Subject: air-driven angular gripper for upright pins

We build pick-and-place machines for connector assembly. We need a pneumatic angular gripper whose two fingers each swing open by 15°. We would take 400 a year.

It picks up parts of up to 30 g by an upright round pin, 2 to 6 mm in diameter, and the arm accelerates at up to 20 m/s². We want at least 8 N from each finger at 0.5 MPa, and 12 mm clear between the open tips. The pin offers 9 mm of free height above a housing that reaches 4 mm back toward the gripper. A plate passes just above the tips. From 25 mm behind the pin backward, everything must stay 6 mm below that level.

The air is filtered, 0.1 to 0.7 MPa, in 4 mm tubes that arrive from the jaw end along one narrow side. The gripper must still start at 0.1 MPa. Each stroke may take 0.1 s, and we want to set the two speeds separately. It runs one cycle a second for two shifts, indoors.

Our holder takes a male M6 x 1 shank on the gripper's long axis, with a 9 mm shoulder, 32 mm beyond it, and the last 20 mm threaded. Some stations use a bracket instead: two M4 screws, 24 mm apart on either broad face or 14 mm apart on the narrow side without tubes. We may later add 4 mm drop-in cylinder switches, 2.9 mm wide.

Room: 125 mm from the holder's face to the tips, 75 mm wide, 35 mm high, with the fingers in any position. Mass: 280 g at most. An operator may knock a tip with 80 N, square to the plane in which the fingers swing. Worn jaws must come off at the machine with a hexagon key.

We assume you have a general machine shop, and the usual outside suppliers for castings, mouldings, sheet metal, extrusions, printing, heat treatment, coating and catalogue parts.

---

**What the pin asks of the fingers**

A 30 g part that is lifted at 20 m/s² needs 0.03 × (9.8 + 20) = 0.9 N of friction. Two faces at 8 N and a friction coefficient of 0.1 give 1.6 N, so the requested grip carries the part with 0.7 N to spare.

The 80 N knock is the heavy load. It acts up to 111 mm from the holder's face and governs the shank. The other hard case is 0.1 MPa, where the cylinder has little force to spare over seal drag.

**Cylinder and lever ratio**

The grip point lies 35.5 mm ahead of the pivots, and the piston pushes 12 mm to the side of each. Air on the rod side closes the jaws. With a 16 mm bore and an 8 mm rod, that side has 151 mm², or 75 N at 0.5 MPa. A 12 mm bore with a 6 mm rod gives 42 N, and 42/2 × 12/35.5 = 7.1 N at the tip before any drag, which is too little.

A spring for one direction would take force from the other, and at 0.1 MPa there is hardly any to give. The cylinder is therefore double-acting, with a waisted low-friction piston seal.

**From one rod to two fingers**

Toggle links are compact, but their force changes quickly with angle, so 2 mm and 6 mm pins would be held differently. I use a cross pin in the rod and a fork on each lever. The effective arm then stays between 11.7 and 12 mm over the whole swing. A piston stroke of 3.1 mm opens each finger 15°.

The rod ends in a tongue 2 mm thick. Each lever reaches the pin with a leaf 2.9 mm thick, one above the tongue and one below. Both levers are thus the same piece, turned over. A central fork inside a straddling one would need two different levers.

At 0.7 MPa each fork carries 105/2 = 53 N. One prong sees 53 × 2.2 / (2.9 × 1.98²/6) = 62 MPa, low for 42CrMo4. Wear matters more, so the levers are of quenched and tempered steel, ground at hub and fork, and they run on hardened needle rollers of 3 mm. Pivot pressure is about 56/(3 × 7.4) = 2.5 MPa.

**Getting the grip to the top**

Straight jaws in the levers' plane would leave the body standing about 7 mm above the tips, in the plate's way. The jaws are therefore cranked upward. The tips end 30 mm above the underside and the body at 22 mm. Each tip is 7.5 mm high and 10 mm long, with free space below it for the housing.

The left tip has a 120° notch and the right one a nose that enters it, so the pin centres itself. The jaws are separate from the levers because they wear. A channel and a shoulder locate each one, and a single M3 screw holds it. The screw goes in from the inner face. With the fingers open its axis passes 1.5 mm ahead of the other jaw's foot, so a ball-end key gets in.

**One body for cylinder, slot and switches**

A separate cylinder bolted to a finger housing would add a joint and length. One aluminium body of 69 × 34 × 22 mm holds everything. Switch grooves with a round channel behind a narrow throat are awkward to mill but free in an extruded section. 400 bodies use only about 28 m a year, so one press run would cover several years. The section is sawn, bored from the rear, milled and hard anodised. The wall is 3 mm over the bore and 2 mm at the cover's seat, where 0.7 × 9/2 = 3.2 MPa.

The rod seal sits in an open pocket in the bore's floor and is pushed straight in. A pressed bronze bush shuts it in, guides the rod and takes the opening blow on its flange through a urethane washer. A slot in that flange lets the closing air under the washer. At the rear a turned cover and a circlip close the bore.

The ring magnet for the switches sits on its own aluminium holder, clamped between rod and piston. It stays about 4 mm from the groove's channel.

**Shank and knock**

The flange, shoulder and shank are one turned piece. At the shoulder the knock gives 80 × 111 = 8,880 N mm, and on a 6 mm shank 8,880/21.2 = 419 MPa. Untreated carbon steel such as C45, at about 350 MPa, would yield. Quenched and tempered 42CrMo4, at 650 MPa or more, stays above this bending stress, but tightening preload and the notch at the 0.5 mm root fillet are not in the sum. Only one diagonal of the rear face takes M4 bolts, because the rear air port lies in the way of the other.

**Air connections**

Two bought M5 elbow speed controllers stand on one narrow side, with both tubes toward the jaws. Each throttles the exhaust, so opening and closing are set separately. The front tube covers a pivot's set screw, but its elbow swivels aside.

**Assembly and service**

1. Grease the bore. Push in the rod seal and press in the bush.
2. Press the cross pin into the rod. Insert the rod from the nose: the 8.1 mm slot passes its 7.96 mm diameter.
3. From the rear, add the holder with washer and magnet, then screw on the piston by its slot. Fit cover and circlip.
4. Screw the jaws to the levers on the bench.
5. With the piston at its open stop, slide each lever in from the side until its fork meets the cross pin. Its bore is then about 0.2 mm from the pivot hole.
6. Drop in the pivot pins and lock them with set screws. Add flange, controllers and tubes.

A pivot pin is pushed out again from below, through a 2.5 mm hole.

**Check against the brief**

- Swing of 15° a finger: met, 15.0°.
- Grip of 8 N at 0.5 MPa: met by calculation. The worst case is a 6 mm pin with an estimated 12 N of starting drag: (75 − 12)/2 × 11.8/36.4 = 10.2 N, or about 9.5 N after friction in the greased joints.
- 30 g at 20 m/s²: met, 0.9 N needed against at least 1.9 N at 0.5 MPa.
- Opening of 12 mm: met, 18 mm at the mouth and 15.4 mm at the narrowest place.
- Pin height and housing: met, tips 7.5 mm high for 9 mm of pin, clear for at least 4.2 mm behind the pin where 4 mm is needed, with the fingers open.
- Room under the plate: met, 7.9 mm over the body against 6 mm.
- Start at 0.1 MPa: to be tested. Closing force is 15 N against an estimated 12 N of drag from rest. This is the thinnest margin.
- Stroke in 0.1 s: to be tested. At 50 mm/s, 3.1 mm takes 0.06 s.
- Two-shift duty: to be tested for wear. The lever slot is open to dirt.
- Shank, tubes and bracket threads: met. M6 x 1, 32 mm beyond a 9 mm shoulder, last 20 mm threaded; 4 mm tubes from the jaw end; M4 pairs 24 mm apart on both broad faces and 14 mm on the side without tubes.
- Switches: the throat is 3.2 mm wide, so drop-in ones fit with the flange on; on the tube side the elbows must first be turned aside. Their signal over a 3.1 mm stroke is to be tested.
- Room: met, 111 mm from the holder's face with the fingers open, 66 mm wide with a needle 4 mm out, and 30 mm high, within 125, 75 and 35 mm.
- Mass of 280 g: met by estimate. Body group 101, flange 40, controllers 17, piston group 21 and fingers 56 make about 235 g.
- Knock of 80 N: not shown yet. Bending alone gives 419 MPa in the shank against 650 MPa; a tightening torque must be set, and its preload and the root notch worked in, before release.
- Jaw change: met, with a ball-end key only.

Two points remain. The grip is lost when the air fails. This is open: the buyer must be asked whether a part may drop, and if not, the closing line needs a pilot-operated check valve, which isn't in the model yet. Fork clearance lets an unpressurised tip move 0.04 × 35.5/12 = 0.12 mm.

design.py (build123d, millimetres) builds the pieces and their assembly, and ends with product, the parts list, where each made piece names the folder of its shop programs. Its other words: bodies: what moves as one, the first standing still; joins: how the copies of a body hold; joints: a tree, each at 0 in the pose drawn; flexible: thin and springy; stops: copies that meet at the end of a range; loops: pins that close a linkage; order: each copy with the way it comes from, and how far; show: about six seconds of the product at work; stands: false if it is held, hung or bolted down; mounted: what a wall, door or bench holds; along: threaded on before the wire is fixed; part_of: the larger machine; yearly: how many are made in a year; spec: the ratings, loads, sizes and flows of such a product; drives: what moves each axis; tools: tool points with their payload.

FILE: design.py
import math

from build123d import *


# Body: origin on the cylinder's axis in the rear face, y toward the jaws, ports on +x
BODY_L, BODY_W, BODY_H = 69, 34, 22
MID = BODY_H / 2
CORNER_R, END_BREAK = 0.5, 0.3
NOSE_W, NOSE_ANGLE = 19, 30
SLOT_Y, SLOT_H = 49.5, 8.1
GROOVE_MOUTH, GROOVE_LIP, GROOVE_THROAT, GROOVE_LAND = 4.6, 1, 3.2, 1
GROOVE_D = 4.2  # C-slot for 4 mm cylinder switches: drop-in ones, 2.9 wide, go in through the throat with the flange on
GROOVE_X = BODY_W / 2 - GROOVE_LIP - GROOVE_LAND - math.sqrt(GROOVE_D ** 2 - GROOVE_THROAT ** 2) / 2
PIVOT_X, PIVOT_Y, PIN_D = 12, 59.5, 3
PIVOT_HOLE = PIN_D + 0.02  # a slip fit
PIVOT_DEPTH, PUSH_OUT_D = 20.3, 2.5  # the pin stands on a shoulder in the lower cheek, and is pushed out from below
SET_SCREW_Z = 8
SET_SCREW_L = 3
MOUNT_X, MOUNT_Y = 12, 30  # M4 pairs in both broad faces
SIDE_MOUNT_Y, SIDE_MOUNT_Z = 25, 7  # M4 pair in the far side
BOLT_X, BOLT_Z = 13, 7  # one diagonal only: the rear port lies in the way of the other
REAR_PORT, FRONT_PORT = (10.5, -6), (38.5, 6)  # y, z of the M5 x 0.8 air ports
PASSAGE_D, PASSAGE_DEPTH = 2, 13.5
HOLE_BREAK = 0.2

# Tapped holes: thread, pitch, depth of thread, depth of drill
MOUNT_TAP = (4, 0.7, 6, 7.2)
BOLT_TAP = (4, 0.7, 9, 11)
PORT_TAP = (5, 0.8, 4.8, 6.2)
SET_SCREW_TAP = (3, 0.5, 5, 7.5)
PISTON_TAP = (5, 0.8, 9, 11)
DRILL_POINT = 118

# Cylinder, hard anodised in its bore
BORE_D, BORE_DEPTH = 16, 40
SEAT_D, SEAT_DEPTH = 18, 8.8
RELIEF_D, RELIEF_END, RELIEF_RAMP_L = 17, 12.5, 1.4  # the rear passage opens here, where the piston seal passes untouched
LEAD_IN, LEAD_IN_L = 0.3, 0.8  # 20 degree ramp for the seals
CLIP_GROOVE_D, CLIP_GROOVE_Y, CLIP_GROOVE_W = 19, 2.2, 1.1  # DIN 472, 18 x 1
POCKET_D, POCKET_END = 11, 47  # H7 and open to the cylinder: it takes the rod seal, then the rod bush
ROD_WAY_D, ROD_WAY_END = 8.4, 62  # clear of the rod, and carried on into both cheeks of the slot
FIT = 0.04  # running clearance, taken off each shaft
CHAMFER = 0.3

# Rod bush: it guides the rod, shuts the seal's pocket, and takes the bumper's blow on its flange
GUIDE_D = 8
BUSH_D, BUSH_BORE = POCKET_D + 0.04, GUIDE_D + 0.02  # u6 in the H7 pocket; the press fit closes the bore by 0.02
BUSH_L, BUSH_FLANGE_D, BUSH_FLANGE_T = 6.5, 14, 2
AIR_SLOT_W, AIR_SLOT_DEPTH = 1.6, 0.5  # lets the closing air in under the bumper
BUSH_Y = BORE_DEPTH - BUSH_FLANGE_T

# Head cover
COVER_Y = CLIP_GROOVE_Y + CLIP_GROOVE_W
COVER_L = SEAT_DEPTH - COVER_Y
COVER_GROOVE_D, COVER_GROOVE_Z, COVER_GROOVE_W = 15.6, 1.75, 2
COVER_RING = (15.5, 1.5)

# Piston, magnet holder and rod
PISTON_D, PISTON_L = 15.9, 16
PISTON_BOSS_D, PISTON_BOSS_L = 10, 3
PISTON_GROOVE_D, PISTON_GROOVE_Z, PISTON_GROOVE_W = 10, 7, 2.15
DRIVER_SLOT_W, DRIVER_SLOT_DEPTH = 1.6, 1.5
MAGNET_D, MAGNET_BORE, MAGNET_L = 15, 10, 5
BUMPER_D, BUMPER_BORE, BUMPER_T = 14, 8, 2  # gives 0.1 under 141 N, and 0.5 to a blow with the needles wide open
HOLDER_D, HOLDER_FLANGE_T = 15.6, 1.8
HOLDER_NOSE_D, HOLDER_NOSE_L = BUMPER_BORE + 0.3, 1.2  # the bumper is stretched over it
HOLDER_SPIGOT_D, HOLDER_SPIGOT_L = MAGNET_BORE - 0.2, MAGNET_L + 0.2
HOLDER_L = HOLDER_SPIGOT_L + HOLDER_FLANGE_T + HOLDER_NOSE_L
STUD_D, STUD_THREAD_L, STUD_ENGAGED = 5, 9, 7.5
ROD_D = GUIDE_D - FIT
STUD_CHAMFER, ROD_LEAD_IN, ROD_LEAD_IN_L = 0.6, 0.5, 1.4  # the ramp opens the rod seal
TONGUE_T, TONGUE_BEHIND, TONGUE_AHEAD = 2, 5.5, 3.5
ROD_PIN_BEHIND, ROD_PIN_HOLE = 3.5, PIN_D - 0.02

# Travel: the piston stands here with the levers parallel and the jaws shut
OPEN_STROKE = 3.1  # the spare 1.1 behind the piston would turn bare levers 5 degrees inward
BUMPER_Y = BUSH_Y - OPEN_STROKE - BUMPER_T
ROD_STEP_Y = BUMPER_Y + HOLDER_NOSE_L
PISTON_Y = ROD_STEP_Y - HOLDER_L - PISTON_L
ROD_PIN_Y = PIVOT_Y - ROD_PIN_BEHIND
ROD_PIN_Z = ROD_PIN_Y - ROD_STEP_Y
ROD_L = ROD_PIN_Z + TONGUE_AHEAD
STUD_L = HOLDER_L + STUD_ENGAGED
OPEN_PIN = OPEN_STROKE - ROD_PIN_BEHIND
OPEN_ANGLE = math.degrees(math.asin(ROD_PIN_BEHIND / math.hypot(PIVOT_X, OPEN_PIN)) + math.atan2(OPEN_PIN, PIVOT_X))  # 15 degrees a lever

# Lever: origin on its pivot in the middle plane, drawn as the right one; turned over, it is the left one
LEVER_T, LEVER_L = 8, 20.5
LEVER_OUT, LEVER_IN = 3, -2
HUB_IN, HUB_BACK = -3.5, -2.5  # inner side
HUB_FRONT = 10.5  # the hub ends in a shoulder, which sets the jaw along the finger
LEAF_T, LEAF_BACK, LEAF_FRONT = 2.9, -7, 0
LEAF_REACH, LEAF_CHAMFER, FORK_LEAD_IN, FACE_LEAD_IN = 14.5, 0.8, 0.5, 0.4
FORK_ROOT = 11.3  # with the piston at its open stop, the root stops a lever on the rod pin within 0.2 of its pivot
LEVER_FILLET, HUB_CORNER_R, LEAF_ROOT_R = 2.5, 1, 0.75
LEVER_BORE, FORK_W = PIN_D + 0.03, PIN_D + FIT  # ground, to run on DIN 5402-3 needle rollers
JAW_SCREW_Y, JAW_SCREW_D, JAW_SCREW_PITCH = 16.5, 3, 0.5
JAW_SCREW_L = 6  # from inside; with the fingers open a ball-end key reaches it past the other jaw's foot

# Jaws: origin on the gripper's centre line between the pivots
JAW_IN, JAW_OUT = 5, 11.5
JAW_BACK, JAW_FRONT = HUB_FRONT, 40.5
JAW_TOP, JAW_FOOT = 19, -7
JAW_CREST, JAW_SLOPE = 24, 45
THROAT_R = 10
TIP_L, TIP_H = 10, 7.5
JAW_CHAMFER = 3
GRIP_Y = JAW_FRONT - TIP_L / 2
NOTCH = (2, 30, 30)  # radius, lean of the rear flank, lean of the front flank
NOSE = (1.5, 32, 45)  # 0.1 off along the notch, it holds the jaws only 0.01 apart
CHANNEL_W = LEVER_T + 0.05
CHANNEL_X = PIVOT_X + LEVER_IN
JAW_HOLE_D, JAW_CBORE_D, JAW_CBORE_DEPTH = 3.4, 6, 3.2

# Shank flange: origin in the face that seats on the body, z along the shank
FLANGE_D, FLANGE_T, FLANGE_CHAMFER = 40, 3.5, 0.5
FLANGE_HOLE_D = 4.5
BOSS_D, BOSS_L = 18, 2
SHOULDER_D, SHOULDER_L = 9, 3.5
BOSS_TOP = FLANGE_T + BOSS_L
SHOULDER_TOP = BOSS_TOP + SHOULDER_L
SHANK_D, SHANK_PITCH, SHANK_END, SHANK_THREAD_L = 6, 1, 41, 20  # M6 x 1
SHANK_ROOT_R, SHANK_CHAMFER = 0.5, 0.7
PILOT_L = 1.8
BOLT_L = 12
WASHER_BORE, WASHER_D, WASHER_T = 4.1, 7, 1.2

# Speed controller, a bought throttle valve: origin on the port's face, z along the needle, x toward the tube
GASKET_D, GASKET_T, GASKET_FREE_T = 8, 0.6, 0.7  # squeezed by 14%
STEM_THREAD_L, STEM_D, STEM_WAIST_D, ORIFICE_D = 3.4, 7, 5, 2
STEM_FOOT_D, STEM_FOOT_T = 8.8, 0.5
BARREL_TOP = 11.9
HEX_AF, HEX_H = 8, 2.9
CRIMP_D, CRIMP_W, CRIMP_DEPTH = 6.4, 0.6, 0.3  # seam round the needle's guide, in the hexagon's face
TUBE_Z, NECK_D = 6.8, 7.8
SOCKET_FROM, SOCKET_TO = 6.3, 17.5
REAR_ELBOW = (9.1, 9.4, 8.6)  # diameters of the barrel, the socket and the socket's mouth
FRONT_ELBOW = (9.6, 9.5, 9.3)
SOCKET_TAPER_L = 6.5
PANEL_W, PANEL_L, PANEL_Z, PANEL_DEPTH = 4.6, 3, 8, 0.2  # sunk fields on the front elbow's flanks
BACK_PANEL_W, BACK_PANEL_L = 3, 4.6  # and on its back
COLLAR_D, COLLAR_T, COLLAR_END = 8.8, 1.2, 20.4
SLEEVE_D, SLEEVE_L, SLEEVE_BARB, COLLAR_TRAVEL = 5.6, 6, 0.3, 1
NEEDLE_D, NEEDLE_PITCH, NEEDLE_SEAT_Z = 3, 0.5, 5
KNOB_D, KNOB_L, KNOB_TOP, KNOB_RIBS, KNOB_BAND = 5.1, 4, 23.8, 12, 0.5
FRONT_NEEDLE_OUT = 0.6
KNURLED_NUT_D, KNURLED_NUT_T, KNURLED_NUT_Z, KNURL_TEETH = 7.6, 2.4, 16.5, 30
HEX_NUT_AF, HEX_NUT_T, HEX_NUT_Z = 7, 1.6, 17.6
TUBE_D, TUBE_BORE, TUBE_STOP = 4, 2.5, 7.7  # push-in socket for 4 mm tube, ISO 14743
FRONT_TUBE_OUT, FRONT_TUBE_R, FRONT_TUBE_BEND, FRONT_TUBE_DROOP = 1, 50, 14, 150
REAR_TUBE_OUT = 13

BOLT_TURNS, STEM_TURNS = (12, 0), (18, 22)  # where the hexagons stand when tight

# Labels: width, length, y of the middle
LABEL_T = 0.1
NUMBER_LABEL, TYPE_LABEL = (23.5, 9, 20.5), (18, 5.6, 11.2)

# Bought rings and pins
CLIP_T, CLIP_LUG, CLIP_B, CLIP_HOLE, CLIP_GAP = 1, 4.1, 2.2, 2, 4.6
ROD_SEAL_H, ROD_SEAL_LIP = 2.3, 0.2
PISTON_SEAL_W, PISTON_SEAL_WAIST, PISTON_SEAL_CROWN, PISTON_SEAL_FOOT = 1.9, 0.8, 0.15, 0.05  # crown and foot stand so far over bore and groove
PIVOT_PIN_L, ROD_PIN_L, PIN_EDGE = 19.8, 7.8, 0.25  # needle rollers, short of the body's faces and the slot's cheeks

UP = (Align.CENTER, Align.CENTER, Align.MIN)
DOWN = (Align.CENTER, Align.CENTER, Align.MAX)
SIDES = (1, -1)


def tan(angle):
    return math.tan(math.radians(angle))


def point_length(d):
    """Length of a twist drill's point."""
    return d / 2 / tan(DRILL_POINT / 2)


def turned(outline):
    """A solid of revolution about z from its half section, (radius, z) in order."""
    with BuildPart() as solid:
        with BuildSketch(Plane.XZ) as half:
            Polygon(*outline, align=None)
        revolve(half.sketch, axis=Axis.Z)
    return solid.part


def drilled(d, depth):
    """The room that a twist drill leaves below z = 0."""
    return turned([(0, 0), (0, -depth - point_length(d)), (d / 2, -depth), (d / 2, 0)])


def tapped(d, pitch, thread_depth, drill_depth):
    """The room of a blind tapped hole below z = 0, with its mouth chamfered."""
    core = d - pitch
    return turned([(0, 0), (0, -drill_depth - point_length(core)), (core / 2, -drill_depth), (core / 2, -thread_depth),
                   (d / 2, -thread_depth), (d / 2, -HOLE_BREAK / 2), (d / 2 + HOLE_BREAK / 2, 0)])


def through_hole(d, length, lead_in):
    """The room of a hole about z = 0, chamfered at both mouths."""
    r, half = d / 2, length / 2
    return turned([(0, -half), (r + lead_in, -half), (r, lead_in - half), (r, half - lead_in), (r + lead_in, half), (0, half)])


def on_face(at, normal):
    return Plane(origin=at, z_dir=normal).location


def body_section():
    """The extruded section, with a switch groove in each narrow side."""
    with BuildSketch() as section:
        RectangleRounded(BODY_W, BODY_H, CORNER_R)
        with Locations(*[(side * BODY_W / 2, 0) for side in SIDES]):
            Rectangle(2 * GROOVE_LIP, GROOVE_MOUTH, mode=Mode.SUBTRACT)
            Rectangle(BODY_W - 2 * GROOVE_X, GROOVE_THROAT, mode=Mode.SUBTRACT)
        with Locations(*[(side * GROOVE_X, 0) for side in SIDES]):
            Circle(GROOVE_D / 2, mode=Mode.SUBTRACT)
    return section.sketch


def nose_y(x):
    return BODY_L - (x - NOSE_W / 2) * tan(NOSE_ANGLE)


NOSE_CORNER_Y = nose_y(BODY_W / 2)
PIVOTS = [(side * PIVOT_X, PIVOT_Y) for side in SIDES]
MOUNT_HOLES = {face: [(side * MOUNT_X, MOUNT_Y, face * MID) for side in SIDES] for face in SIDES}
SIDE_MOUNT_HOLES = [(-BODY_W / 2, SIDE_MOUNT_Y, level * SIDE_MOUNT_Z) for level in SIDES]
SET_SCREW_HOLES = {side: [(side * BODY_W / 2, PIVOT_Y, level * SET_SCREW_Z) for level in SIDES] for side in SIDES}
BOLT_HOLES = [(side * BOLT_X, 0, side * BOLT_Z) for side in SIDES]
PORTS = [(BODY_W / 2, y, z) for y, z in (REAR_PORT, FRONT_PORT)]


def make_body():
    seat, relief, bore, pocket, way = SEAT_D / 2, RELIEF_D / 2, BORE_D / 2, POCKET_D / 2, ROD_WAY_D / 2
    cylinder = turned([
        (0, 0), (seat + LEAD_IN, 0), (seat, LEAD_IN_L),
        (seat, CLIP_GROOVE_Y), (CLIP_GROOVE_D / 2, CLIP_GROOVE_Y), (CLIP_GROOVE_D / 2, COVER_Y), (seat + LEAD_IN, COVER_Y), (seat, COVER_Y + LEAD_IN_L),
        (seat, SEAT_DEPTH), (relief, SEAT_DEPTH), (relief, RELIEF_END), (bore, RELIEF_END + RELIEF_RAMP_L), (bore, BORE_DEPTH),
        (pocket + LEAD_IN, BORE_DEPTH), (pocket, BORE_DEPTH + LEAD_IN_L), (pocket, POCKET_END), (way, POCKET_END), (way, ROD_WAY_END), (0, ROD_WAY_END + point_length(ROD_WAY_D))])
    pin, push_out, shoulder = PIVOT_HOLE / 2, PUSH_OUT_D / 2, MID - PIVOT_DEPTH
    pivot_hole = turned([(0, -MID), (push_out + HOLE_BREAK, -MID), (push_out, HOLE_BREAK - MID), (push_out, shoulder), (pin, shoulder), (pin, MID - CHAMFER), (pin + CHAMFER, MID), (0, MID)])
    with BuildPart() as ends:  # rear face and nose, with their edges broken
        with BuildSketch():
            Polygon(*[(side * x, y) for side in SIDES for x, y in ((BODY_W, 0), (BODY_W, nose_y(BODY_W)), (NOSE_W / 2, BODY_L))[::side]], align=None)
        extrude(amount=MID, both=True)
        chamfer(ends.edges().filter_by(Plane.XY), END_BREAK)
    section, mount, set_screw, bolt = body_section(), tapped(*MOUNT_TAP), tapped(*SET_SCREW_TAP), tapped(*BOLT_TAP)
    port, passage = tapped(*PORT_TAP), drilled(PASSAGE_D, PASSAGE_DEPTH)
    with BuildPart() as body:
        with BuildSketch(Plane.XZ):
            add(section)
        extrude(amount=-BODY_L)
        add(ends.part, mode=Mode.INTERSECT)
        with Locations((0, SLOT_Y, 0)):  # lever slot
            Box(2 * BODY_W, BODY_L, SLOT_H, align=(Align.CENTER, Align.MIN, Align.CENTER), mode=Mode.SUBTRACT)
        with BuildSketch(Plane.XZ.offset(-SLOT_Y)):  # its edges are broken, as a lead-in for the levers
            with GridLocations(BODY_W, SLOT_H, 2, 2):
                RegularPolygon(CHAMFER, 4)
        extrude(amount=SLOT_Y - BODY_L, mode=Mode.SUBTRACT)
        with Locations(Rotation(-90, 0, 0)):
            add(cylinder, mode=Mode.SUBTRACT)
        with Locations(*PIVOTS):
            add(pivot_hole, mode=Mode.SUBTRACT)
        with Locations(*[on_face(at, (0, 0, face)) for face in SIDES for at in MOUNT_HOLES[face]], *[on_face(at, (-1, 0, 0)) for at in SIDE_MOUNT_HOLES]):
            add(mount, mode=Mode.SUBTRACT)
        with Locations(*[on_face(at, (side, 0, 0)) for side in SIDES for at in SET_SCREW_HOLES[side]]):
            add(set_screw, mode=Mode.SUBTRACT)
        with Locations(*[on_face(at, (0, -1, 0)) for at in BOLT_HOLES]):
            add(bolt, mode=Mode.SUBTRACT)
        with Locations(*[on_face(at, (1, 0, 0)) for at in PORTS]):
            add(port, mode=Mode.SUBTRACT)
            add(passage, mode=Mode.SUBTRACT)
    return body.part


def seal_groove(d, z, width):
    """The room of a square groove whose floor has that diameter."""
    with BuildPart() as ring:
        with Locations((0, 0, z)):
            Cylinder(d, width, align=UP)
            Cylinder(d / 2, width, align=UP, mode=Mode.SUBTRACT)
    return ring.part


def rim(part, d, z):
    """The circular edge of that diameter at that height."""
    return [e for e in part.edges().filter_by(GeomType.CIRCLE) if abs(e.radius - d / 2) < 1e-4 and abs(e.arc_center.Z - z) < 1e-4]


def make_rod_bush():
    with BuildPart() as bush:
        Cylinder(BUSH_FLANGE_D / 2, BUSH_FLANGE_T, align=UP)
        Cylinder(BUSH_D / 2, BUSH_L, align=UP)
        Hole(BUSH_BORE / 2)
        chamfer(rim(bush, BUSH_FLANGE_D, 0) + rim(bush, BUSH_FLANGE_D, BUSH_FLANGE_T) + rim(bush, BUSH_D, BUSH_L) + rim(bush, BUSH_BORE, 0) + rim(bush, BUSH_BORE, BUSH_L), CHAMFER)
        Box(2 * BUSH_FLANGE_D, AIR_SLOT_W, AIR_SLOT_DEPTH, align=UP, mode=Mode.SUBTRACT)
    return bush.part


def make_head_cover():
    d, groove = SEAT_D - FIT, seal_groove(COVER_GROOVE_D, COVER_GROOVE_Z, COVER_GROOVE_W)
    with BuildPart() as cover:
        Cylinder(d / 2, COVER_L, align=UP)
        chamfer(cover.edges().filter_by(GeomType.CIRCLE), CHAMFER)
        add(groove, mode=Mode.SUBTRACT)
    return cover.part


def make_piston():
    groove, thread = seal_groove(PISTON_GROOVE_D, PISTON_GROOVE_Z, PISTON_GROOVE_W), tapped(*PISTON_TAP)
    with BuildPart() as piston:
        Cylinder(PISTON_BOSS_D / 2, PISTON_BOSS_L, align=UP)
        with Locations((0, 0, PISTON_BOSS_L)):
            Cylinder(PISTON_D / 2, PISTON_L - PISTON_BOSS_L, align=UP)
        chamfer(rim(piston, PISTON_BOSS_D, 0) + rim(piston, PISTON_D, PISTON_BOSS_L) + rim(piston, PISTON_D, PISTON_L), CHAMFER)
        add(groove, mode=Mode.SUBTRACT)
        with Locations((0, 0, PISTON_L)):
            add(thread, mode=Mode.SUBTRACT)
        Box(PISTON_D, DRIVER_SLOT_W, DRIVER_SLOT_DEPTH, align=UP, mode=Mode.SUBTRACT)  # for the screwdriver; it also lets air behind the boss
    return piston.part


def make_magnet_holder():
    shoulder = HOLDER_L - HOLDER_NOSE_L
    with BuildPart() as holder:
        Cylinder(HOLDER_SPIGOT_D / 2, HOLDER_SPIGOT_L, align=UP)
        with Locations((0, 0, HOLDER_SPIGOT_L)):
            Cylinder(HOLDER_D / 2, HOLDER_FLANGE_T, align=UP)
        with Locations((0, 0, shoulder)):
            Cylinder(HOLDER_NOSE_D / 2, HOLDER_NOSE_L, align=UP)
        Cylinder(STUD_D / 2, HOLDER_L, align=UP, mode=Mode.SUBTRACT)
        chamfer(rim(holder, HOLDER_SPIGOT_D, 0) + rim(holder, HOLDER_D, HOLDER_SPIGOT_L) + rim(holder, HOLDER_D, shoulder)
                + rim(holder, HOLDER_NOSE_D, HOLDER_L) + rim(holder, STUD_D, 0) + rim(holder, STUD_D, HOLDER_L), CHAMFER)
    return holder.part


def make_piston_rod():
    r, stud, shank = ROD_D / 2, STUD_D / 2, (STUD_D - FIT) / 2
    blank = turned([(0, -STUD_L), (stud - STUD_CHAMFER, -STUD_L), (stud, STUD_CHAMFER - STUD_L), (stud, STUD_THREAD_L - STUD_L), (shank, STUD_THREAD_L - STUD_L), (shank, 0),
                    (r - ROD_LEAD_IN, 0), (r, ROD_LEAD_IN_L), (r, ROD_L - CHAMFER), (r - CHAMFER, ROD_L), (0, ROD_L)])
    with BuildPart() as rod:
        add(blank)
        with Locations(*[(0, side * (TONGUE_T + ROD_D) / 2, ROD_PIN_Z - TONGUE_BEHIND) for side in SIDES]):  # flats of the tongue
            Box(2 * ROD_D, ROD_D, ROD_L, align=UP, mode=Mode.SUBTRACT)
        with Locations(on_face((0, -TONGUE_T / 2, ROD_PIN_Z), (0, -1, 0))):
            CounterSinkHole(ROD_PIN_HOLE / 2, ROD_PIN_HOLE / 2 + CHAMFER, TONGUE_T, 90)
    return rod.part


def plan_of(corners):
    """A sketch from its corners, (x, y) or (x, y, radius)."""
    with BuildSketch() as plan:
        Polygon(*[c[:2] for c in corners], align=None)
        for x, y, radius in (c for c in corners if len(c) == 3):
            fillet(plan.vertices().sort_by_distance((x, y, 0))[0], radius)
    return plan.sketch


# The finger and its leaf in plan, anticlockwise from the heel
LEVER_OUTLINE = [(LEVER_OUT, LEAF_BACK), (LEVER_OUT, LEVER_L), (LEVER_IN, LEVER_L), (LEVER_IN, HUB_FRONT), (HUB_IN, HUB_FRONT), (HUB_IN, LEAF_FRONT, LEVER_FILLET),
                 (LEAF_CHAMFER - LEAF_REACH, LEAF_FRONT), (-LEAF_REACH, LEAF_FRONT - LEAF_CHAMFER), (-LEAF_REACH, LEAF_BACK + LEAF_CHAMFER), (LEAF_CHAMFER - LEAF_REACH, LEAF_BACK)]


def make_lever():
    plan, bore, screw_hole = plan_of(LEVER_OUTLINE), through_hole(LEVER_BORE, LEVER_T, CHAMFER), through_hole(JAW_SCREW_D, LEVER_OUT - LEVER_IN, HOLE_BREAK / 2)
    step = plan_of([(HUB_IN, LEVER_L), (-2 * LEAF_REACH, LEVER_L), (-2 * LEAF_REACH, 2 * LEAF_BACK), (2 * LEVER_OUT, 2 * LEAF_BACK), (2 * LEVER_OUT, HUB_BACK), (HUB_IN, HUB_BACK, HUB_CORNER_R)])
    with BuildPart() as recess:  # only the leaf is left behind the hub and inside it
        extrude(step, amount=LEVER_T, dir=(0, 0, -1))
        fillet(recess.edges().group_by(Axis.Z)[-1], LEAF_ROOT_R)
    with BuildPart() as lever:
        extrude(plan, amount=LEVER_T / 2, both=True, dir=(0, 0, 1))
        with Locations((0, 0, LEVER_T / 2 - LEAF_T)):
            add(recess.part, mode=Mode.SUBTRACT)
        with BuildSketch():  # fork for the rod pin
            with Locations((-FORK_ROOT - LEAF_REACH / 2, -ROD_PIN_BEHIND)):
                SlotCenterToCenter(LEAF_REACH, FORK_W)
            with Locations((-LEAF_REACH, -ROD_PIN_BEHIND)):
                RegularPolygon(FORK_W / 2 + FORK_LEAD_IN, 4)
        extrude(amount=LEVER_T, mode=Mode.SUBTRACT)
        with BuildSketch(Plane.XZ):  # lead-ins on the edges that meet the cheeks and the rod's tongue first
            with Locations((-LEAF_REACH, LEVER_T / 2), (-LEAF_REACH, LEVER_T / 2 - LEAF_T), (HUB_IN, -LEVER_T / 2)):
                RegularPolygon(FACE_LEAD_IN, 4)
        extrude(amount=LEVER_L, both=True, mode=Mode.SUBTRACT)
        with BuildSketch():  # lead-in of the jaw's shoulder
            with Locations((HUB_IN, HUB_FRONT)):
                RegularPolygon(CHAMFER, 4)
        extrude(amount=LEVER_T, both=True, mode=Mode.SUBTRACT)
        add(bore, mode=Mode.SUBTRACT)
        with Locations(Location(((LEVER_IN + LEVER_OUT) / 2, JAW_SCREW_Y, 0), (0, 90, 0))):
            add(screw_hole, mode=Mode.SUBTRACT)
    return lever.part


# A jaw from the side, as (y, z), anticlockwise: foot, round throat, tip and sloping back
JAW_OUTLINE = [(JAW_BACK, JAW_FOOT), (LEVER_L, JAW_FOOT), (LEVER_L, JAW_TOP - TIP_H, THROAT_R), (JAW_FRONT, JAW_TOP - TIP_H), (JAW_FRONT, JAW_TOP), (JAW_CREST, JAW_TOP),
               (JAW_BACK, JAW_TOP - (JAW_CREST - JAW_BACK) * tan(JAW_SLOPE))]


def vee(radius, rear_lean, front_lean, past=0):
    """The gripping face in plan: ends of the rear flank, the crown on the centre line, ends of the front flank."""
    flanks = []
    for way, lean in ((-1, rear_lean), (1, front_lean)):
        x, y = radius * (1 - math.cos(math.radians(lean))), radius * math.sin(math.radians(lean))
        flanks.append([(x, GRIP_Y + way * y), (x + (TIP_L / 2 + past - y) * tan(lean), GRIP_Y + way * (TIP_L / 2 + past))])
    return [*flanks[0][::-1], (0, GRIP_Y), *flanks[1]]


def jaw(side, face):
    """A cranked jaw on that side, with that gripping face."""
    outline, (rear, a, crown, b, front) = plan_of(JAW_OUTLINE), vee(*face)
    inner, outer, bevel = side * JAW_IN, side * JAW_OUT, side * (JAW_OUT - JAW_CHAMFER)
    with BuildPart() as piece:
        with BuildSketch(Plane.YZ):
            add(outline)
        extrude(amount=JAW_OUT, both=True)
        with BuildSketch():
            with BuildLine():
                Polyline(b, front, (bevel, JAW_FRONT), (outer, JAW_FRONT - JAW_CHAMFER), (outer, JAW_BACK), (inner, JAW_BACK), (inner, JAW_FRONT - TIP_L), rear, a)
                ThreePointArc(a, crown, b)
            make_face()
        extrude(amount=JAW_TOP, both=True, mode=Mode.INTERSECT)
        with BuildSketch(Plane.XZ):  # top chamfer
            with Locations((outer, JAW_TOP)):
                RegularPolygon(JAW_CHAMFER, 4)
        extrude(amount=-JAW_FRONT, mode=Mode.SUBTRACT)
        with BuildSketch(Plane.XZ):  # the channel keeps the jaw square on its lever
            flank = ((CHANNEL_X, CHANNEL_W / 2), (JAW_OUT - CHAMFER, CHANNEL_W / 2), (JAW_OUT + CHAMFER, CHANNEL_W / 2 + 2 * CHAMFER))
            Polygon(*[(side * x, level * z) for level in SIDES for x, z in flank[::level]], align=None)
        extrude(amount=JAW_FRONT - TIP_L, dir=(0, 1, 0), mode=Mode.SUBTRACT)
        with Locations(on_face((inner, JAW_SCREW_Y, 0), (-side, 0, 0))):
            CounterBoreHole(JAW_HOLE_D / 2, JAW_CBORE_D / 2, JAW_CBORE_DEPTH, JAW_OUT)
    return piece.part


def make_right_jaw():
    return jaw(1, NOSE)


def make_left_jaw():
    return jaw(-1, NOTCH)


def make_shank_flange():
    pilot = SEAT_D - FIT
    with BuildPart() as flange:
        Cylinder(FLANGE_D / 2, FLANGE_T, align=UP)
        Cylinder(BOSS_D / 2, BOSS_TOP, align=UP)
        Cylinder(SHOULDER_D / 2, SHOULDER_TOP, align=UP)
        Cylinder(SHANK_D / 2, SHANK_END, align=UP)
        Cylinder(pilot / 2, PILOT_L, align=DOWN)
        fillet(rim(flange, SHANK_D, SHOULDER_TOP) + rim(flange, SHOULDER_D, BOSS_TOP) + rim(flange, BOSS_D, FLANGE_T), SHANK_ROOT_R)
        chamfer(rim(flange, FLANGE_D, FLANGE_T), FLANGE_CHAMFER)
        chamfer(rim(flange, SHANK_D, SHANK_END), SHANK_CHAMFER)
        chamfer(rim(flange, SHOULDER_D, SHOULDER_TOP) + rim(flange, BOSS_D, BOSS_TOP) + rim(flange, pilot, -PILOT_L), CHAMFER)
        Box(2 * FLANGE_D, BODY_H, 3 * SHANK_END, mode=Mode.INTERSECT)  # flats, flush with the body
        with GridLocations(2 * BOLT_X, 2 * BOLT_Z, 2, 2):
            Hole(FLANGE_HOLE_D / 2)
    return flange.part


# Bought parts

def make_o_ring(bore, cord):
    with BuildPart() as ring:
        Torus((bore + cord) / 2, cord / 2)
    return ring.part


def make_rod_seal():
    """A U-cup with its heel on z = 0 and its lips, drawn free, toward +z."""
    r, outer, h = GUIDE_D / 2, POCKET_D / 2, ROD_SEAL_H
    middle, wall = (r + outer) / 2, (outer - r) / 3
    return turned([(r + 0.05, 0), (outer - 0.05, 0), (outer - 0.05, 0.4 * h), (outer + ROD_SEAL_LIP, 0.85 * h), (outer, h), (outer - wall / 2, h), (middle, 0.5 * h),
                   (r + wall / 2, h), (r, h), (r - ROD_SEAL_LIP, 0.85 * h), (r + 0.05, 0.4 * h)])


def make_piston_seal():
    """A low-friction pneumatic seal about z = 0, drawn free: its thin waist folds, so that the crown presses lightly."""
    inner, outer = PISTON_GROOVE_D / 2 - PISTON_SEAL_FOOT, BORE_D / 2 + PISTON_SEAL_CROWN
    middle, hollow = (inner + outer) / 2, PISTON_SEAL_W / 3
    with BuildPart() as seal:
        with BuildSketch(Plane.XZ):
            with Locations((middle, 0)):
                SlotOverall(outer - inner, PISTON_SEAL_W)
            with Locations(*[(middle, side * (PISTON_SEAL_WAIST / 2 + hollow)) for side in SIDES]):
                Circle(hollow, mode=Mode.SUBTRACT)
        revolve(axis=Axis.Z)
    return seal.part


def make_bumper():
    with BuildPart() as bumper:
        Cylinder(BUMPER_D / 2, BUMPER_T, align=UP)
        Hole(BUMPER_BORE / 2)
    return bumper.part


def make_circlip():
    outer = CLIP_GROOVE_D / 2
    reach, across = outer - CLIP_LUG + CLIP_HOLE, CLIP_GAP / 2 + CLIP_HOLE
    turn = math.asin(across / reach)
    with BuildPart() as ring:
        with BuildSketch() as flat:
            Circle(outer + CLIP_B)
            with Locations((0, -0.2 * CLIP_B)):
                Circle(outer - 0.8 * CLIP_B, mode=Mode.SUBTRACT)
            with Locations(Location((0, 0, 0), (0, 0, math.degrees(turn)))):
                with Locations((-CLIP_GAP / 4, -outer)):
                    Rectangle(2 * CLIP_HOLE + CLIP_GAP / 2, 2 * CLIP_LUG)
            mirror(about=Plane.YZ)
            Circle(outer, mode=Mode.INTERSECT)
            Rectangle(CLIP_GAP, 2 * outer, align=(Align.CENTER, Align.MAX), mode=Mode.SUBTRACT)
            fillet(flat.vertices(), 0.2 * CLIP_B)
            with Locations(*[(side * across, -reach * math.cos(turn)) for side in SIDES]):
                Circle(CLIP_HOLE / 2, mode=Mode.SUBTRACT)
        extrude(amount=CLIP_T)
    return ring.part


def make_magnet():
    with BuildPart() as magnet:
        Cylinder(MAGNET_D / 2, MAGNET_L, align=UP)
        Hole(MAGNET_BORE / 2)
        fillet(magnet.edges().filter_by(GeomType.CIRCLE), CHAMFER)
    return magnet.part


def make_needle_roller(length):
    with BuildPart() as pin:
        Cylinder(PIN_D / 2, length)
        fillet(pin.edges().filter_by(GeomType.CIRCLE), PIN_EDGE)
    return pin.part


def hexagon(across_flats, height):
    """A hexagon from z = 0 with its corners turned off at 30 degrees."""
    r, tip = across_flats / 2, across_flats / math.sqrt(3) + 0.1
    drop = (tip - 0.95 * r) * tan(30)
    envelope = turned([(0, 0), (0.95 * r, 0), (tip, drop), (tip, height - drop), (0.95 * r, height), (0, height)])
    with BuildPart() as prism:
        with BuildSketch():
            RegularPolygon(r, 6, major_radius=False)
        extrude(amount=height)
        add(envelope, mode=Mode.INTERSECT)
    return prism.part


def make_flange_bolt(d=4, head_af=7, head_h=2.8, dimple_d=5.6, dimple=0.2):
    head = hexagon(head_af, head_h)
    with BuildPart() as bolt:
        add(head)
        Cylinder(d / 2, BOLT_L, align=DOWN)
        chamfer(rim(bolt, d, -BOLT_L), 0.45)
        with Locations((0, 0, head_h)):
            Cylinder(dimple_d / 2, dimple, align=DOWN, mode=Mode.SUBTRACT)
    return bolt.part


def make_spring_washer():
    with BuildPart() as washer:
        Cylinder(WASHER_D / 2, WASHER_T, align=UP)
        Hole(WASHER_BORE / 2)
        with Locations(Location((WASHER_D / 2, 0, WASHER_T / 2), (30, 0, 0))):
            Box(WASHER_D / 2 + 1, 0.3, 4 * WASHER_T, mode=Mode.SUBTRACT)
    return washer.part


def make_jaw_screw(head_d=5.5, head_h=3, key=2.5, socket=1.65):
    with BuildPart() as screw:
        Cylinder(head_d / 2, head_h, align=UP)
        Cylinder(JAW_SCREW_D / 2, JAW_SCREW_L, align=DOWN)
        chamfer(rim(screw, head_d, head_h) + rim(screw, JAW_SCREW_D, -JAW_SCREW_L), CHAMFER)
        with BuildSketch(Plane.XY.offset(head_h)):
            RegularPolygon(key / 2, 6, major_radius=False)
        extrude(amount=-socket, mode=Mode.SUBTRACT)
    return screw.part


def make_set_screw(key=1.5, socket=1.2):
    d = SET_SCREW_TAP[0]
    with BuildPart() as screw:
        Cylinder(d / 2, SET_SCREW_L, align=DOWN)
        chamfer(rim(screw, d, -SET_SCREW_L), 0.35)
        with BuildSketch():
            RegularPolygon(key / 2, 6, major_radius=False)
        extrude(amount=-socket, mode=Mode.SUBTRACT)
    return screw.part


HEX_TOP = BARREL_TOP + HEX_H
BARREL_FOOT = GASKET_T + STEM_FOOT_T
TO_TUBE = Location((0, 0, TUBE_Z), (0, 90, 0))


def make_port_gasket():
    with BuildPart() as gasket:
        Cylinder(GASKET_D / 2, GASKET_FREE_T, align=UP)
        Hole(PORT_TAP[0] / 2)
    return gasket.part


def make_controller_stem():
    thread, waist = PORT_TAP[0] / 2, TUBE_BORE / 2
    spindle = turned([(ORIFICE_D / 2, -STEM_THREAD_L), (thread - 0.5, -STEM_THREAD_L), (thread, 0.5 - STEM_THREAD_L), (thread, GASKET_T), (STEM_FOOT_D / 2, GASKET_T),
                      (STEM_FOOT_D / 2, BARREL_FOOT), (STEM_D / 2, BARREL_FOOT), (STEM_D / 2, TUBE_Z - waist), (STEM_WAIST_D / 2, TUBE_Z - waist),
                      (STEM_WAIST_D / 2, TUBE_Z + waist), (STEM_D / 2, TUBE_Z + waist), (STEM_D / 2, BARREL_TOP), (ORIFICE_D / 2, BARREL_TOP)])
    head = hexagon(HEX_AF, HEX_H)
    with BuildPart() as stem:
        add(spindle)
        with Locations((0, 0, BARREL_TOP)):
            add(head)
        with BuildSketch(Plane.XY.offset(HEX_TOP)):
            Circle(CRIMP_D / 2)
            Circle(CRIMP_D / 2 - CRIMP_W, mode=Mode.SUBTRACT)
        extrude(amount=-CRIMP_DEPTH, mode=Mode.SUBTRACT)
        with Locations((0, 0, NEEDLE_SEAT_Z)):
            Cylinder(NEEDLE_D / 2, HEX_TOP, align=UP, mode=Mode.SUBTRACT)
        with Locations(TO_TUBE):
            Cylinder(ORIFICE_D / 2, STEM_D, mode=Mode.SUBTRACT)
    return stem.part


def make_elbow(barrel_d, socket_d, mouth_d, panel=False):
    socket = turned([(0, 0), (NECK_D / 2, 0), (NECK_D / 2, SOCKET_FROM), (socket_d / 2 - 0.2, SOCKET_FROM), (socket_d / 2, SOCKET_FROM + 0.2), (socket_d / 2, SOCKET_TO - SOCKET_TAPER_L),
                     (mouth_d / 2, SOCKET_TO - 0.3), (mouth_d / 2 - 0.3, SOCKET_TO), (0, SOCKET_TO)])
    sleeve, catch = COLLAR_END - SLEEVE_L - COLLAR_TRAVEL, COLLAR_END - SLEEVE_L + 1
    way = turned([(0, 0), (TUBE_BORE / 2, 0), (TUBE_BORE / 2, TUBE_STOP), (TUBE_D / 2, TUBE_STOP), (TUBE_D / 2, sleeve), (SLEEVE_D / 2 + SLEEVE_BARB, sleeve),
                  (SLEEVE_D / 2 + SLEEVE_BARB, catch), (SLEEVE_D / 2, catch), (SLEEVE_D / 2, SOCKET_TO), (0, SOCKET_TO)])
    with BuildPart() as elbow:
        with Locations((0, 0, BARREL_FOOT)):
            Cylinder(barrel_d / 2, BARREL_TOP - BARREL_FOOT, align=UP)
        chamfer(elbow.edges().filter_by(GeomType.CIRCLE), 0.2)
        if panel:
            with BuildSketch(Plane.XY.offset(PANEL_Z - PANEL_L / 2)):
                Rectangle(PANEL_W, 2 * barrel_d)
                Circle(barrel_d / 2 - PANEL_DEPTH, mode=Mode.SUBTRACT)
            extrude(amount=PANEL_L, mode=Mode.SUBTRACT)
            with BuildSketch(Plane.XY.offset(TUBE_Z - BACK_PANEL_L / 2)):
                Rectangle(barrel_d, BACK_PANEL_W, align=(Align.MAX, Align.CENTER))
                Circle(barrel_d / 2 - PANEL_DEPTH, mode=Mode.SUBTRACT)
            extrude(amount=BACK_PANEL_L, mode=Mode.SUBTRACT)
        with Locations(TO_TUBE):
            add(socket)
            add(way, mode=Mode.SUBTRACT)
        Cylinder(STEM_D / 2, HEX_TOP, align=UP, mode=Mode.SUBTRACT)
    return elbow.part


def make_release_collar():
    with BuildPart() as collar:
        Cylinder(COLLAR_D / 2, COLLAR_T, align=DOWN)
        fillet(rim(collar, COLLAR_D, 0), 0.4)
        Cylinder(SLEEVE_D / 2, SLEEVE_L, align=DOWN)
        with Locations((0, 0, -SLEEVE_L)):
            Cone(SLEEVE_D / 2, SLEEVE_D / 2 + SLEEVE_BARB, 1, align=UP)
        Hole(TUBE_D / 2)
    return collar.part


def make_controller_needle():
    shoulder, knob = TUBE_Z + ORIFICE_D, KNOB_TOP - KNOB_L
    spindle = turned([(0, TUBE_Z - 1), (0.3, TUBE_Z - 1), (ORIFICE_D / 2, shoulder), (NEEDLE_D / 2, shoulder), (NEEDLE_D / 2, knob), (KNOB_D / 2, knob),
                      (KNOB_D / 2, KNOB_TOP - 0.5), (KNOB_D / 2 - 0.5, KNOB_TOP), (0, KNOB_TOP)])
    with BuildPart() as needle:
        add(spindle)
        with Locations((0, 0, knob + KNOB_BAND)):
            with PolarLocations(KNOB_D / 2, KNOB_RIBS):
                Cylinder(0.3, KNOB_L, align=UP, mode=Mode.SUBTRACT)
        with Locations((0, 0, KNOB_TOP)):
            Cylinder(NEEDLE_D / 2 + 0.2, 0.2, align=DOWN, mode=Mode.SUBTRACT)
            Cylinder(NEEDLE_D / 2, 0.2, align=DOWN)
    return needle.part


def make_knurled_lock_nut():
    with BuildPart() as nut:
        Cylinder(KNURLED_NUT_D / 2, KNURLED_NUT_T, align=UP)
        chamfer(nut.edges().filter_by(GeomType.CIRCLE), CHAMFER)
        with PolarLocations(KNURLED_NUT_D / 2, KNURL_TEETH):
            Box(0.35, 0.35, KNURLED_NUT_T, rotation=(0, 0, 45), align=UP, mode=Mode.SUBTRACT)
        with Locations((0, 0, KNURLED_NUT_T)):
            CounterBoreHole(NEEDLE_D / 2, KNOB_D / 2 + 0.2, 1)
    return nut.part


def make_hex_lock_nut():
    blank = hexagon(HEX_NUT_AF, HEX_NUT_T)
    with BuildPart() as nut:
        add(blank)
        Hole(NEEDLE_D / 2)
    return nut.part


def make_tube(out, bend_r=0, bend=0):
    """A stub of air tube from its stop in the fitting; out is the straight length beyond the collar."""
    straight = COLLAR_END - TUBE_STOP + out
    with BuildPart() as tube:
        with BuildSketch():
            Circle(TUBE_D / 2)
            Circle(TUBE_BORE / 2, mode=Mode.SUBTRACT)
        extrude(amount=straight)
        if bend:
            revolve(tube.faces().sort_by(Axis.Z)[-1], Axis((bend_r, 0, straight), (0, 1, 0)), bend)
    return tube.part


def make_label(width, length):
    with BuildPart() as label:
        Box(width, length, LABEL_T, align=UP)
    return label.part


def on_axis(y, way=1):
    """A round piece on the cylinder's axis, its z toward the jaws (1) or the shank (-1)."""
    return Location((0, y, MID), (-90 * way, 0, 0))


def on_port(y, z):
    return Plane(origin=(BODY_W / 2, y, MID + z), x_dir=(0, 1, 0), z_dir=(1, 0, 0)).location

CENTRE = Location((0, 0, MID))
REAR_FITTING, FRONT_FITTING = on_port(*REAR_PORT), on_port(*FRONT_PORT)
FITTINGS = (REAR_FITTING, FRONT_FITTING)
SET_SCREW_X = PIVOT_X + PIN_D / 2 + SET_SCREW_L

if __name__ == "__main__":
    lever, pivot_pin, set_screw, jaw_screw = make_lever(), make_needle_roller(PIVOT_PIN_L), make_set_screw(), make_jaw_screw()
    bolt, washer, gasket = make_flange_bolt(), make_spring_washer(), make_port_gasket()
    stem, collar, needle = make_controller_stem(), make_release_collar(), make_controller_needle()
    assembly = Compound(children=[
        CENTRE * make_body(),  # Body-1
        on_axis(POCKET_END, -1) * make_rod_seal(),  # Rod seal-1
        on_axis(BUSH_Y) * make_rod_bush(),  # Rod bush-1
        on_axis(ROD_STEP_Y) * make_piston_rod(),  # Piston rod-1
        Location((0, ROD_PIN_Y, MID)) * make_needle_roller(ROD_PIN_L),  # Rod pin-1
        on_axis(ROD_STEP_Y - HOLDER_L) * make_magnet_holder(),  # Magnet holder-1
        on_axis(BUMPER_Y) * make_bumper(),  # Bumper-1
        on_axis(ROD_STEP_Y - HOLDER_L + HOLDER_SPIGOT_L - MAGNET_L) * make_magnet(),  # Magnet-1
        on_axis(PISTON_Y) * make_piston(),  # Piston-1
        on_axis(PISTON_Y + PISTON_GROOVE_Z + PISTON_GROOVE_W / 2) * make_piston_seal(),  # Piston seal-1
        on_axis(COVER_Y) * make_head_cover(),  # Head cover-1
        on_axis(COVER_Y + COVER_GROOVE_Z + COVER_GROOVE_W / 2) * make_o_ring(*COVER_RING),  # Cover seal-1
        on_axis(COVER_Y - CLIP_T) * make_circlip(),  # Circlip-1
        Location((PIVOT_X, PIVOT_Y, MID)) * lever,  # Lever-1
        Location((-PIVOT_X, PIVOT_Y, MID), (0, 180, 0)) * lever,  # Lever-2
        Location((0, PIVOT_Y, MID)) * make_right_jaw(),  # Right jaw-1
        Location((0, PIVOT_Y, MID)) * make_left_jaw(),  # Left jaw-1
        *[on_face((side * (JAW_IN + JAW_CBORE_DEPTH), PIVOT_Y + JAW_SCREW_Y, MID), (-side, 0, 0)) * jaw_screw for side in SIDES],  # Jaw screw
        *[Location((x, y, BODY_H - PIVOT_DEPTH + PIVOT_PIN_L / 2)) * pivot_pin for x, y in PIVOTS],  # Pivot pin
        *[CENTRE * on_face((side * SET_SCREW_X, y, z), (side, 0, 0)) * set_screw for side in SIDES for _, y, z in SET_SCREW_HOLES[side]],  # Set screw
        on_axis(0, -1) * make_shank_flange(),  # Shank flange-1
        *[Location((x, 0, z)) * on_axis(-FLANGE_T, -1) * Rotation(0, 0, -90) * washer for x, _, z in BOLT_HOLES],  # Spring washer
        *[Location((x, 0, z)) * on_axis(-FLANGE_T - WASHER_T, -1) * Rotation(0, 0, turn) * bolt for (x, _, z), turn in zip(BOLT_HOLES, BOLT_TURNS)],  # Flange bolt
        *[place * gasket for place in FITTINGS],  # Port gasket
        *[place * Rotation(0, 0, turn) * stem for place, turn in zip(FITTINGS, STEM_TURNS)],  # Controller stem
        REAR_FITTING * make_elbow(*REAR_ELBOW),  # Rear elbow-1
        FRONT_FITTING * make_elbow(*FRONT_ELBOW, panel=True),  # Front elbow-1
        *[place * TO_TUBE * Location((0, 0, COLLAR_END)) * collar for place in FITTINGS],  # Release collar
        *[place * Location((0, 0, out)) * needle for place, out in zip(FITTINGS, (0, FRONT_NEEDLE_OUT))],  # Controller needle
        REAR_FITTING * Location((0, 0, HEX_NUT_Z)) * make_hex_lock_nut(),  # Hex lock nut-1
        FRONT_FITTING * Location((0, 0, KNURLED_NUT_Z)) * make_knurled_lock_nut(),  # Knurled lock nut-1
        REAR_FITTING * TO_TUBE * Location((0, 0, TUBE_STOP)) * make_tube(REAR_TUBE_OUT),  # Rear tube-1
        FRONT_FITTING * TO_TUBE * Location((0, 0, TUBE_STOP), (0, 0, FRONT_TUBE_DROOP)) * make_tube(FRONT_TUBE_OUT, FRONT_TUBE_R, FRONT_TUBE_BEND),  # Front tube-1
        Location((0, NUMBER_LABEL[2], BODY_H)) * make_label(*NUMBER_LABEL[:2]),  # Number label-1
        Location((0, TYPE_LABEL[2], BODY_H)) * make_label(*TYPE_LABEL[:2]),  # Type label-1
    ])


def thread(male, d, pitch, start, end):
    return {"male": male, "d": d, "pitch": pitch, "from": list(start), "to": list(end)}


def needle_thread(male, start, end):
    return thread(male, NEEDLE_D, NEEDLE_PITCH, (0, 0, start), (0, 0, end))


CONTROLLER = "elbow flow control valve M5, 4 mm push-in, meter-out, 10 bar"
TUBE = "polyurethane air tube 4 x 2.5, 8 bar"
FINGERS = (("right", 1, 1), ("left", -1, 2))
GRIP_POINT = [0, PIVOT_Y + GRIP_Y, MID + JAW_TOP - TIP_H / 2]


def in_tube(place):
    return list((place * TO_TUBE * Location((0, 0, COLLAR_END))).position)


# Air: 0.1 to 0.7 MPa from the machine's 5/2 valve. Rear tube, controller and port fill the head side and open the jaws;
# front tube, controller and port fill the rod side and shut them. No switch is fitted in the grooves, so there is no cable.
# Bore, seals, bush, forks and pivots are greased at assembly with lithium grease for pneumatics, NLGI 2.
# The two seals then drag about 6 N, and 12 N from rest, against the 15 N that shut the jaws at 0.1 MPa.
product = {
    "name": "Pneumatic angular gripper, 16 mm bore",
    "yearly": 400,
    "pieces": {  # the 42CrMo4 and 420 bars are bought quenched and tempered, to about 32 and 26 HRC
        "Body": {"folder": "body", "material": "aluminium 6063-T6", "finish": "anodised aluminium"},
        "Lever": {"folder": "lever", "material": "alloy steel 42CrMo4", "finish": "steel"},
        "Right jaw": {"folder": "right_jaw", "material": "steel C45", "finish": "blackened steel"},
        "Left jaw": {"folder": "left_jaw", "material": "steel C45", "finish": "blackened steel"},
        "Shank flange": {"folder": "shank_flange", "material": "alloy steel 42CrMo4", "finish": "blackened steel",
                         "threads": [thread(True, SHANK_D, SHANK_PITCH, (0, 0, SHANK_END), (0, 0, SHANK_END - SHANK_THREAD_L))]},
        "Piston rod": {"folder": "piston_rod", "material": "stainless steel 420", "finish": "stainless steel",
                       "threads": [thread(True, STUD_D, PISTON_TAP[1], (0, 0, -STUD_L), (0, 0, STUD_THREAD_L - STUD_L))]},
        "Piston": {"folder": "piston", "material": "aluminium 6061-T6", "finish": "anodised aluminium",
                   "threads": [thread(False, STUD_D, PISTON_TAP[1], (0, 0, PISTON_L), (0, 0, PISTON_L - PISTON_TAP[2]))]},
        "Magnet holder": {"folder": "magnet_holder", "material": "aluminium 6061-T6", "finish": "anodised aluminium"},
        "Rod bush": {"folder": "rod_bush", "material": "phosphor bronze", "finish": "bronze"},
        "Head cover": {"folder": "head_cover", "material": "aluminium 6061-T6", "finish": "anodised aluminium"},
        "Magnet": {"bought": "ring magnet 15 x 10 x 5, magnetised along, resin-bonded", "material": "bonded neodymium", "finish": "dark grey", "grams": 2.9},
        "Rod seal": {"bought": "pneumatic rod seal 8 x 11 x 2.3, NBR u-cup, 10 bar", "material": "rubber NBR", "finish": "black rubber", "grams": 0.1},
        "Piston seal": {"bought": "low-friction pneumatic piston seal 16 x 10 x 1.9, NBR, waisted profile, double-acting, 10 bar", "material": "rubber NBR", "finish": "black rubber", "grams": 0.2},
        "Bumper": {"bought": "urethane cushion washer 8 x 14 x 2, 90 Shore A", "material": "polyurethane rubber", "finish": "#c9a04a rubber", "grams": 0.25},
        "Cover seal": {"bought": "ORING 15.5x1.5", "material": "rubber NBR"},
        "Circlip": {"bought": "bore circlip DIN 472 18 x 1, groove 19 x 1.1", "material": "spring steel", "finish": "blackened spring steel", "grams": 0.75, "flexible": True},
        "Pivot pin": {"bought": "needle roller 3 x 19.8, grade G2, DIN 5402-3", "material": "hardened bearing steel, 60 HRC", "finish": "ground steel", "grams": 1.1},
        "Rod pin": {"bought": "needle roller 3 x 7.8, grade G2, DIN 5402-3", "material": "hardened bearing steel, 60 HRC", "finish": "ground steel", "grams": 0.43},
        "Set screw": {"bought": "ISO4026 M3x3", "finish": "blackened steel"},
        "Jaw screw": {"bought": "ISO4762 M3x6", "finish": "blackened steel"},
        "Flange bolt": {"bought": "ISO4017 M4x12", "finish": "#ab9860 zinc steel"},
        "Spring washer": {"bought": "spring lock washer M4, DIN 7980, square section, 4.1 x 7 x 1.2", "material": "spring steel", "finish": "#ab9860 zinc steel", "grams": 0.2},
        "Port gasket": {"bought": "port gasket M5, 5 x 8 x 0.7, NBR on steel", "material": "rubber NBR", "finish": "black rubber", "grams": 0.1},
        "Controller stem": {"bought": CONTROLLER, "material": "brass", "finish": "nickel", "grams": 4.4,
                            "threads": [thread(True, *PORT_TAP[:2], (0, 0, 0), (0, 0, -STEM_THREAD_L)), needle_thread(False, HEX_TOP, BARREL_TOP - 2)]},
        "Rear elbow": {"bought": CONTROLLER, "material": "pbt", "finish": "#bdb698 plastic", "grams": 1.4},
        "Front elbow": {"bought": CONTROLLER, "material": "pbt", "finish": "#bdb698 plastic", "grams": 1.5},
        "Release collar": {"bought": CONTROLLER, "material": "pom", "finish": "#cfd0a4 plastic", "grams": 0.2},
        "Controller needle": {"bought": CONTROLLER, "material": "brass", "finish": "nickel", "grams": 1.5,
                              "threads": [needle_thread(True, TUBE_Z + ORIFICE_D, KNOB_TOP - KNOB_L)]},
        "Hex lock nut": {"bought": CONTROLLER, "material": "brass", "finish": "nickel", "grams": 0.5, "threads": [needle_thread(False, 0, HEX_NUT_T)]},
        "Knurled lock nut": {"bought": CONTROLLER, "material": "brass", "finish": "nickel", "grams": 0.6, "threads": [needle_thread(False, 0, KNURLED_NUT_T)]},
        "Rear tube": {"bought": TUBE, "material": "polyurethane", "finish": "#7a621c plastic", "grams": 0.2},
        "Front tube": {"bought": TUBE, "material": "polyurethane", "finish": "#857418 plastic", "grams": 0.25},
        "Number label": {"bought": "self-adhesive film label 23.5 x 9", "material": "PET", "finish": "white plastic", "grams": 0.03},
        "Type label": {"bought": "self-adhesive film label 18 x 5.6", "material": "PET", "finish": "#b4b2a8 plastic", "grams": 0.01},
    },
    "bodies": {
        "frame": ["Body-1"],
        "piston": ["Piston rod-1", "Rod pin-1", "Magnet holder-1", "Bumper-1", "Magnet-1", "Piston-1", "Piston seal-1"],
        "right finger": ["Lever-1", "Right jaw-1", "Jaw screw-1"],
        "left finger": ["Lever-2", "Left jaw-1", "Jaw screw-2"],
    },
    "joins": [
        ["Rod pin-1", "Piston rod-1", "press"],
        ["Rod bush-1", "Body-1", "press"],
        ["Bumper-1", "Magnet holder-1", "press"],
        # These three are threads with medium-strength locker, which a key or screwdriver undoes
        ["Piston-1", "Piston rod-1", "glue"],
        *[[f"Jaw screw-{n}", f"Lever-{n}", "glue"] for _, _, n in FINGERS],
        *[[f"Set screw-{n}", "Body-1", "glue"] for n in range(1, 5)],
        # The fitting's toothed grip holds each tube, and its collar frees it
        ["Rear tube-1", "Rear elbow-1", "press"],
        ["Front tube-1", "Front elbow-1", "press"],
        ["Number label-1", "Body-1", "glue"],
        ["Type label-1", "Body-1", "glue"],
    ],
    "joints": [  # the jaws meet at 0; with them off the piston runs on to -1.1 and each lever to -5 degrees, which is not listed
        {"name": "piston", "type": "slide", "on": "frame", "moves": "piston", "at": [0, ROD_STEP_Y, MID], "axis": [0, 1, 0], "range": [0, OPEN_STROKE]},
        *[{"name": f"{name} finger", "type": "hinge", "on": "frame", "moves": f"{name} finger", "at": [side * PIVOT_X, PIVOT_Y, MID], "axis": [0, 0, -side], "range": [0, OPEN_ANGLE]}
          for name, side, _ in FINGERS],
    ],
    "loops": [{"type": "slot", "between": [f"{name} finger", "piston"], "at": [0, ROD_PIN_Y, MID + side * (LEVER_T - LEAF_T) / 2], "axis": [0, 0, 1], "along": [1, 0, 0]}
              for name, side, _ in FINGERS],
    "stops": [
        {"joint": "piston", "at": 0, "between": ["Right jaw-1", "Left jaw-1"]},
        {"joint": "piston", "at": OPEN_STROKE, "between": ["Bumper-1", "Rod bush-1"]},
    ],
    # Closing, the weaker way: 75 N at 0.5 MPa, 105 N at 0.7 MPa. Opening: 100 and 141 N
    "drives": [{"joint": "piston", "by": ["Body-1", "Piston-1"], "rated": 75, "peak": 105, "speed": 50, "brake": False}],
    "tools": [{"on": "Right jaw-1", "at": GRIP_POINT, "payload_kg": 0.03}],
    "order": [
        {"put": ["Body-1"]},
        {"put": ["Rod seal-1"], "from": [0, -1, 0], "travel": 50},
        {"put": ["Rod bush-1"], "from": [0, -1, 0], "travel": 48},
        {"group": "rod", "steps": [{"put": ["Piston rod-1"]}, {"put": ["Rod pin-1"], "from": [0, 0, 1], "travel": 10}]},
        {"put": ["@rod"], "from": [0, 1, 0], "travel": 55},
        {"group": "holder", "steps": [{"put": ["Magnet holder-1"]}, {"put": ["Bumper-1"], "from": [0, 1, 0], "travel": 4}, {"put": ["Magnet-1"], "from": [0, -1, 0], "travel": 8}]},
        {"put": ["@holder"], "from": [0, -1, 0], "travel": 42},
        {"group": "piston", "steps": [{"put": ["Piston-1"]}, {"put": ["Piston seal-1"], "from": [0, -1, 0], "travel": 12}]},
        {"put": ["@piston"], "from": [0, -1, 0], "travel": 30},
        {"group": "cover", "steps": [{"put": ["Head cover-1"]}, {"put": ["Cover seal-1"], "from": [0, -1, 0], "travel": 6}]},
        {"put": ["@cover"], "from": [0, -1, 0], "travel": 12},
        {"put": ["Circlip-1"], "from": [0, -1, 0], "travel": 6},
        *[step for name, side, n in FINGERS for step in (
            {"group": f"{name} finger", "steps": [
                {"put": [f"Lever-{n}"]},
                {"put": [f"{name.title()} jaw-1"], "path": [[0, 1, 0], [-10 * side, 0, 0]]},  # onto the finger, then back against its shoulder
                {"put": [f"Jaw screw-{n}"], "from": [-side, 0, 0], "travel": 12}]},
            {"put": [f"@{name} finger"], "from": [side, 0, 0], "travel": 25},
            {"put": [f"Pivot pin-{n}"], "from": [0, 0, 1], "travel": 25},
            {"put": [f"Set screw-{2 * n - 1}", f"Set screw-{2 * n}"], "from": [side, 0, 0], "travel": 6})],
        {"put": ["Shank flange-1"], "from": [0, -1, 0], "travel": 6},
        {"put": ["Spring washer-1", "Spring washer-2"], "from": [0, -1, 0], "travel": 6},
        {"put": ["Flange bolt-1", "Flange bolt-2"], "from": [0, -1, 0], "travel": 15},
        {"put": ["Port gasket-1", "Port gasket-2"], "from": [1, 0, 0], "travel": 5},
        {"put": ["Controller stem-1", "Rear elbow-1", "Release collar-1", "Controller needle-1", "Hex lock nut-1"], "from": [1, 0, 0], "travel": 10},
        {"put": ["Controller stem-2", "Front elbow-1", "Release collar-2", "Controller needle-2", "Knurled lock nut-1"], "from": [1, 0, 0], "travel": 10},
        {"put": ["Rear tube-1", "Front tube-1"], "from": [0, 1, 0], "travel": 15},
        {"put": ["Number label-1", "Type label-1"], "from": [0, 0, 1], "travel": 5},
    ],
    "show": [
        {"move": {"piston": OPEN_STROKE}, "seconds": 1.2},
        {"move": {"piston": 0}, "seconds": 1.2},
        {"move": {"piston": 0}, "seconds": 0.6},
        {"move": {"piston": OPEN_STROKE}, "seconds": 0.7},
        {"move": {"piston": 0}, "seconds": 0.7},
        {"move": {"piston": OPEN_STROKE}, "seconds": 0.7},
        {"move": {"piston": 0}, "seconds": 0.9},
    ],
    "stands": False,
    "mounted": ["Shank flange-1"],
    "part_of": "pick-and-place machine",
    "spec": {
        "size": [141, 61, 30],
        "grams": 240,
        "mates": [["Shank flange-1", "M6"]],
        "loads": [{"in": "Body-1", "bar": 7},
                  *[{"on": f"{name.title()} jaw-1", "newtons": 18, "way": [side, 0, 0], "at": GRIP_POINT} for name, side, _ in FINGERS]],
        # 390 N mm a lever at 0.5 MPa, after the seals' friction
        "work": [{"drive": "piston", "by": "fluid", "out": f"{name} finger", "travel": 15, "newtons": 390, "rated": 75} for name, _, _ in FINGERS],
        "flows": [
            {"of": "air", "bar": 7, "in": in_tube(REAR_FITTING), "out": [0, (SEAT_DEPTH + PISTON_Y) / 2, MID], "bore": 1.4},
            {"of": "air", "bar": 7, "in": in_tube(FRONT_FITTING), "out": [0, BUSH_Y - OPEN_STROKE / 2, MID + (BORE_D + GUIDE_D) / 4], "bore": 1.4},
        ],
    },
}
